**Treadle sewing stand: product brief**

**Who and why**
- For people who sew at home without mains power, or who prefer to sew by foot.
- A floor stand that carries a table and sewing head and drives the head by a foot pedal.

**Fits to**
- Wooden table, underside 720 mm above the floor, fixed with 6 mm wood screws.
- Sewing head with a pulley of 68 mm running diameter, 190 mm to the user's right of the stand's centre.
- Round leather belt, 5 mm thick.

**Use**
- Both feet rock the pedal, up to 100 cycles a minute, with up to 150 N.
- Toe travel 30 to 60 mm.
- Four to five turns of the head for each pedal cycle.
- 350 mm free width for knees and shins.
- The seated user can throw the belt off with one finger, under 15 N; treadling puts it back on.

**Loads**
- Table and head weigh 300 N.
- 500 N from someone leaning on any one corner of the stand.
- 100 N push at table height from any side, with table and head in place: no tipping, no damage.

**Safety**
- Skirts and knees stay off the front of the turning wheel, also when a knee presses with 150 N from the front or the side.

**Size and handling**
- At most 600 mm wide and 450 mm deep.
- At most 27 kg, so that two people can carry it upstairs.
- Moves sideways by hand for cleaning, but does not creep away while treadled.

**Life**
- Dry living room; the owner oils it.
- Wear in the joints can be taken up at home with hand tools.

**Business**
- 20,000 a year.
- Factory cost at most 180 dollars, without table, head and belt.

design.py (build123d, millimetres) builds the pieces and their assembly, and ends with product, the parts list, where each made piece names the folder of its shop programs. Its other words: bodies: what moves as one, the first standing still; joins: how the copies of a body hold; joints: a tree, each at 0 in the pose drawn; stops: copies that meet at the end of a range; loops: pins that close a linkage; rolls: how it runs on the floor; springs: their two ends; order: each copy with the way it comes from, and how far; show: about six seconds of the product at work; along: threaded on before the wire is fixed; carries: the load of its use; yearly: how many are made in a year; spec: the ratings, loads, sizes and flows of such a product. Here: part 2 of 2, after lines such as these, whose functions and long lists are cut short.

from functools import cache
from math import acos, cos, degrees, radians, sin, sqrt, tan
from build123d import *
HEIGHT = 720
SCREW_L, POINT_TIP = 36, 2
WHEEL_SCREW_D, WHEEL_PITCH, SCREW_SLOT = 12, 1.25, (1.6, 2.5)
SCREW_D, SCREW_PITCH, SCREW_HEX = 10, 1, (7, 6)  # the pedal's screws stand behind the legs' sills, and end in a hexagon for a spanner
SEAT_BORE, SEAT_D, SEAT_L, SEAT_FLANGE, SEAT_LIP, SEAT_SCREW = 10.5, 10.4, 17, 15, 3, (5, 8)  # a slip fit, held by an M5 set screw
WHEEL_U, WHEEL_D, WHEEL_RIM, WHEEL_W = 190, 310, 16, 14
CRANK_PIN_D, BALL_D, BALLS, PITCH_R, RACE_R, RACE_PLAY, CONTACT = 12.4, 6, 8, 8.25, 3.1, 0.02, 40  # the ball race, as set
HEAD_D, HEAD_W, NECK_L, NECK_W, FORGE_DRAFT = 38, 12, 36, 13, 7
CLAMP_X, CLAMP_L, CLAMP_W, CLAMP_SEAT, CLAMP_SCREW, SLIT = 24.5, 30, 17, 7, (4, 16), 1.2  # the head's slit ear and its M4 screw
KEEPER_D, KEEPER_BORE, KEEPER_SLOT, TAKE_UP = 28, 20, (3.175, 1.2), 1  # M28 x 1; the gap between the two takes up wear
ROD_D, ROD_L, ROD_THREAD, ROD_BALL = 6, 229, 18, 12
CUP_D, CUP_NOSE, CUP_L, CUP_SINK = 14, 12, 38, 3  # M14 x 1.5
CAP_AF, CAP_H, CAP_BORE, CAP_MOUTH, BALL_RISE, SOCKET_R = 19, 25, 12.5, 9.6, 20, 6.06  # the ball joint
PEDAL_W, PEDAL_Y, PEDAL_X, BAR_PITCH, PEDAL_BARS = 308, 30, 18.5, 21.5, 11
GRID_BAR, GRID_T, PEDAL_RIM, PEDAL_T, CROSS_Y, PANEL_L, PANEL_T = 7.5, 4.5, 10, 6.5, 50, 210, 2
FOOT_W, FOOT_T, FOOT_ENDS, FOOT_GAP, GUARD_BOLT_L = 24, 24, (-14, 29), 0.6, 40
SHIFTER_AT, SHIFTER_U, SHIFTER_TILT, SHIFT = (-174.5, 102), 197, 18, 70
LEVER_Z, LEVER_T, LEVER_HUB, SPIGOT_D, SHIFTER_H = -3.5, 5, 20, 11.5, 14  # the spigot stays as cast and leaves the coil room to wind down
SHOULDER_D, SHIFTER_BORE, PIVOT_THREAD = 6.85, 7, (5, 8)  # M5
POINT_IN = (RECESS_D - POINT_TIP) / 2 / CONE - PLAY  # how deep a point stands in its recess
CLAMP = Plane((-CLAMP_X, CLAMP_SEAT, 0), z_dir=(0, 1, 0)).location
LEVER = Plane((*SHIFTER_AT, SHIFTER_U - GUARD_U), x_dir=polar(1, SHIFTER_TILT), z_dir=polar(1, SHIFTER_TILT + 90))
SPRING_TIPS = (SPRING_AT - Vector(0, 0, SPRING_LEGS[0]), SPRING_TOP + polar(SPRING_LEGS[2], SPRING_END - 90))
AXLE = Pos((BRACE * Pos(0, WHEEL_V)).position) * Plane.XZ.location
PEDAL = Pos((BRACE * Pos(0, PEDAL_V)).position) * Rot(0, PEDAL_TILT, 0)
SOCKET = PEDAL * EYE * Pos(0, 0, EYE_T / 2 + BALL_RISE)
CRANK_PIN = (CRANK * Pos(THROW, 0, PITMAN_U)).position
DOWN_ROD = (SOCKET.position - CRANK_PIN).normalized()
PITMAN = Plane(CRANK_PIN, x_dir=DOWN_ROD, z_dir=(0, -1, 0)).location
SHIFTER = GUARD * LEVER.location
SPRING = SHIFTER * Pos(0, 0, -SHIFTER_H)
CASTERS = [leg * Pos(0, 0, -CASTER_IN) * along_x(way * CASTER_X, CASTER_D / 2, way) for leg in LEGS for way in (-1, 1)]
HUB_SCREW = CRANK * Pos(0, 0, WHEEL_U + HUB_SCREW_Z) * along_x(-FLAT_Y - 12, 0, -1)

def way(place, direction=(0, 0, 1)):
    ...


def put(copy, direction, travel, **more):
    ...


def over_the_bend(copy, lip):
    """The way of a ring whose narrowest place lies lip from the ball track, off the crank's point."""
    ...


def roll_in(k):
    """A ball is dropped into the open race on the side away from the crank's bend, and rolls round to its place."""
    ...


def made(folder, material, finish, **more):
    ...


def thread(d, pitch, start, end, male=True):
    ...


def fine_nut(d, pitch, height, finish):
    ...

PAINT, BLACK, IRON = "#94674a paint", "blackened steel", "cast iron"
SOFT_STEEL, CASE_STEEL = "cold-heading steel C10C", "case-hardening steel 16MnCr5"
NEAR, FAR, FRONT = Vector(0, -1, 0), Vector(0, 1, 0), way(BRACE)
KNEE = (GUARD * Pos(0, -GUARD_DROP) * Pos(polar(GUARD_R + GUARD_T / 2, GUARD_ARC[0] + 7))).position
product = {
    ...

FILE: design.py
    "pieces": {
        "Leg": made("leg", IRON, PAINT),
        "Brace": made("brace", IRON, PAINT),
        "Pedal": made("pedal", IRON, PAINT),
        "Band wheel": made("band_wheel", IRON, PAINT),
        "Dress guard": made("dress_guard", IRON, PAINT, threads=[thread(PIVOT_THREAD[0], 0.8, *[LEVER.offset(-SHIFTER_H - z).origin for z in (0, PIVOT_THREAD[1] + 1.5)], False)]),
        "Belt shifter": made("belt_shifter", IRON, PAINT),
        "Caster wheel": made("caster_wheel", IRON, "#4a342a paint"),
        "Caster pin": made("caster_pin", SOFT_STEEL, BLACK, set=True),
        "Crankshaft": made("crankshaft", CASE_STEEL, BLACK),
        "Cone seat": made("cone_seat", CASE_STEEL, BLACK),
        "Cone screw": made("cone_screw", CASE_STEEL, BLACK, threads=[thread(SCREW_D, SCREW_PITCH, (0, 0, 7), (0, 0, SCREW_L))]),
        "Wheel screw": made("wheel_screw", CASE_STEEL, PAINT, threads=[thread(WHEEL_SCREW_D, WHEEL_PITCH, (0, 0, 9), (0, 0, SCREW_L))]),
        "Pitman head": made("pitman_head", "steel C45", BLACK, threads=[thread(KEEPER_D, 1, (0, 0, -HEAD_W / 2), (0, 0, HEAD_W / 2), False), thread(ROD_D, 1, (NECK_L, 0, 0), (NECK_L - 12, 0, 0), False),
                                                                        thread(CLAMP_SCREW[0], 0.7, (-CLAMP_X, -SLIT / 2, 0), (-CLAMP_X, -CLAMP_W / 2, 0), False)]),
        "Keeper": made("keeper", CASE_STEEL, BLACK, threads=[thread(KEEPER_D, 1, (0, 0, TAKE_UP / 2), (0, 0, HEAD_W / 2))]),
        "Pitman rod": made("pitman_rod", SOFT_STEEL, BLACK, threads=[thread(ROD_D, 1, (0, 0, ROD_L - ROD_THREAD), (0, 0, ROD_L))]),
        "Ball cup": made("ball_cup", SOFT_STEEL, BLACK, threads=[thread(CUP_D, 1.5, (0, 0, -CUP_SINK - 3), (0, 0, -CUP_SINK - CUP_L))]),
        "Ball cap": made("ball_cap", SOFT_STEEL, BLACK, threads=[thread(CUP_D, 1.5, (0, 0, -BALL_RISE), (0, 0, -CUP_SINK), False)]),
        "Shifter screw": made("shifter_screw", SOFT_STEEL, PAINT, threads=[thread(PIVOT_THREAD[0], 0.8, (0, 0, -0.8), (0, 0, -PIVOT_THREAD[1]))]),
        "Shifter spring": made("shifter_spring", "spring steel", BLACK, flexible=True),
        "Frame screw": {"bought": "slotted raised countersunk screw ISO 2010 M8x40", "material": "steel", "finish": PAINT, "threads": [thread(8, 1.25, (0, 0, -7), (0, 0, -40))]},
        "Hub screw": {"bought": "slotted cheese head screw ISO 1207 M8x12 with thread lock", "material": "steel", "finish": PAINT, "threads": [thread(8, 1.25, (0, 0, 0), (0, 0, -12))]},
        "Guard bolt": {"bought": f"ISO4017 M8x{GUARD_BOLT_L}"},
        "Clamp screw": {"bought": "ISO4762 M4x16", "finish": BLACK},
        "Seat screw": {"bought": "ISO4026 M5x8", "finish": BLACK},
        "Wheel nut": fine_nut(WHEEL_SCREW_D, WHEEL_PITCH, 6, PAINT),
        "Lock nut": fine_nut(SCREW_D, SCREW_PITCH, 5, PAINT),
        "Rod nut": {"bought": "ISO4035 M6", "finish": BLACK},
        "Cup nut": fine_nut(CUP_D, 1.5, 7, BLACK),
        "Ball": {"bought": "BALL 6"},
    },
    "bodies": {
        "frame": ["Brace-1"],
        "wheel": ["Crankshaft-1", "Band wheel-1", "Hub screw-1"],
        "pitman": ["Pitman head-1", "Keeper-1", "Keeper-2", "Clamp screw-1", "Pitman rod-1", "Rod nut-1", *[f"Ball-{k + 1}" for k in range(BALLS)]],
        "pedal": ["Pedal-1", "Ball cap-1", "Ball cup-1", "Cup nut-1"],
        "shifter": ["Belt shifter-1"],
        **{f"caster {k}": [f"Caster wheel-{k}"] for k in (1, 2, 3, 4)},
    },
    "joins": [*[[f"Keeper-{k}", "Pitman head-1", "clamp"] for k in (1, 2)], *[[f"Caster pin-{k + 1}", f"Leg-{k // 2 + 1}", "stake"] for k in range(4)]],
    "joints": [
        {"name": "wheel", "type": "hinge", "on": "frame", "moves": "wheel", "at": (AXLE * Pos(0, 0, WHEEL_U)).position, "axis": NEAR},
        {"name": "pitman", "type": "hinge", "on": "wheel", "moves": "pitman", "at": CRANK_PIN, "axis": NEAR},
        {"name": "pedal", "type": "hinge", "on": "frame", "moves": "pedal", "at": PEDAL.position, "axis": NEAR},  # the crank limits its swing to about 20 degrees
        {"name": "shifter", "type": "hinge", "on": "frame", "moves": "shifter", "at": SHIFTER.position, "axis": -way(SHIFTER), "range": [0, SHIFT]},
        *[{"name": f"caster {k + 1}", "type": "hinge", "on": "frame", "moves": f"caster {k + 1}", "at": place.position, "axis": [1, 0, 0]} for k, place in enumerate(CASTERS)],
    ],
    "loops": [{"between": ["pitman", "pedal"], "type": "ball", "at": SOCKET.position, "axis": NEAR}],
    "stops": [{"joint": "shifter", "at": angle, "between": ["Belt shifter-1", "Dress guard-1"]} for angle in (0, SHIFT)],
    "springs": [{"copy": "Shifter spring-1", "from": ["frame", (SPRING * Pos(SPRING_TIPS[0])).position], "to": ["shifter", (SPRING * Pos(SPRING_TIPS[1])).position]}],
    "rolls": {"along": [0, 1, 0], "wheels": [[f"caster {k}", f"Caster wheel-{k}"] for k in (1, 2, 3, 4)]},
    "order": [
        {"put": ["Brace-1"]},
        put("Cone seat-1", NEAR, SEAT_L + 2),
        put("Seat screw-1", FRONT, 15),
        {"group": "crank", "steps": [
            {"put": ["Crankshaft-1"]},
            over_the_bend("Keeper-1", 3.8),
            over_the_bend("Pitman head-1", 0),
            *[roll_in(k) for k in sorted(range(BALLS), key=lambda k: abs(k - BALLS / 2))],
            over_the_bend("Keeper-2", -3.8),
            put("Clamp screw-1", way(PITMAN * CLAMP), 25),
            put("Band wheel-1", NEAR, 40),
            put("Hub screw-1", way(HUB_SCREW), 20)]},
        {"put": ["@crank"], "path": [NEAR * (POINT_IN + 0.6), -FRONT * 200]},
        put("Wheel screw-1", NEAR, SCREW_L),
        put("Wheel nut-1", NEAR, 15),
        {"group": "rod", "steps": [{"put": ["Pitman rod-1"]}, put("Ball cap-1", -DOWN_ROD, ROD_L + 20, turn={"at": SOCKET.position, "axis": NEAR, "angle": way(SOCKET).get_angle(-DOWN_ROD)}), put("Rod nut-1", -DOWN_ROD, ROD_THREAD)]},
        put("@rod", DOWN_ROD, 30),
        {"put": ["Pedal-1"], "path": [-way(SOCKET) * 5, [260, 0, 0]]},
        put("Cone screw-1", NEAR, SCREW_L),
        put("Cone screw-2", FAR, SCREW_L),
        put("Lock nut-1", NEAR, 20),
        put("Lock nut-2", FAR, 20),
        put("Ball cup-1", -way(SOCKET), CUP_L + 5),
        put("Cup nut-1", -way(SOCKET), 15),
        put("Dress guard-1", FRONT, 150),
        put("Guard bolt-1", FRONT, GUARD_BOLT_L + 5),
        put("Shifter spring-1", way(SHIFTER), 20),
        put("Belt shifter-1", way(SHIFTER), 25),
        put("Shifter screw-1", way(SHIFTER), 30),
        *[step for k, side in ((1, NEAR), (2, FAR)) for step in (
            {"group": f"leg {k}", "steps": [
                {"put": [f"Leg-{k}"]},
                {"put": [f"Caster wheel-{2 * k - 1}", f"Caster wheel-{2 * k}"], "from": [0, 0, -1], "travel": 40},
                put(f"Caster pin-{2 * k - 1}", way(CASTERS[2 * k - 2]), 35),
                put(f"Caster pin-{2 * k}", way(CASTERS[2 * k - 1]), 35)]},
            put(f"@leg {k}", side, 40),
            {"put": [f"Frame screw-{2 * k - 1}", f"Frame screw-{2 * k}"], "from": side, "travel": 50})],
    ],
    "show": [{"move": {"wheel": 1080}, "seconds": 4, "steady": True}, {"move": {"shifter": SHIFT}, "seconds": 0.8}, {"move": {"shifter": 0}, "seconds": 0.5}],
    "carries": [{"on": ["Leg-1", "Leg-2"], "newtons": 500}],
    "spec": {"size": [400, 542, HEIGHT], "rpm": 100, "loads": [
        {"on": "Pedal-1", "newtons": 150, "way": [0, 0, -1], "at": (PEDAL * Pos(100, PEDAL_Y, GRID_T)).position},
        *[{"on": "Dress guard-1", "newtons": 150, "way": push, "at": KNEE} for push in ([1, 0, 0], NEAR)]]},  # a knee against the guard, from the front and from the side
}
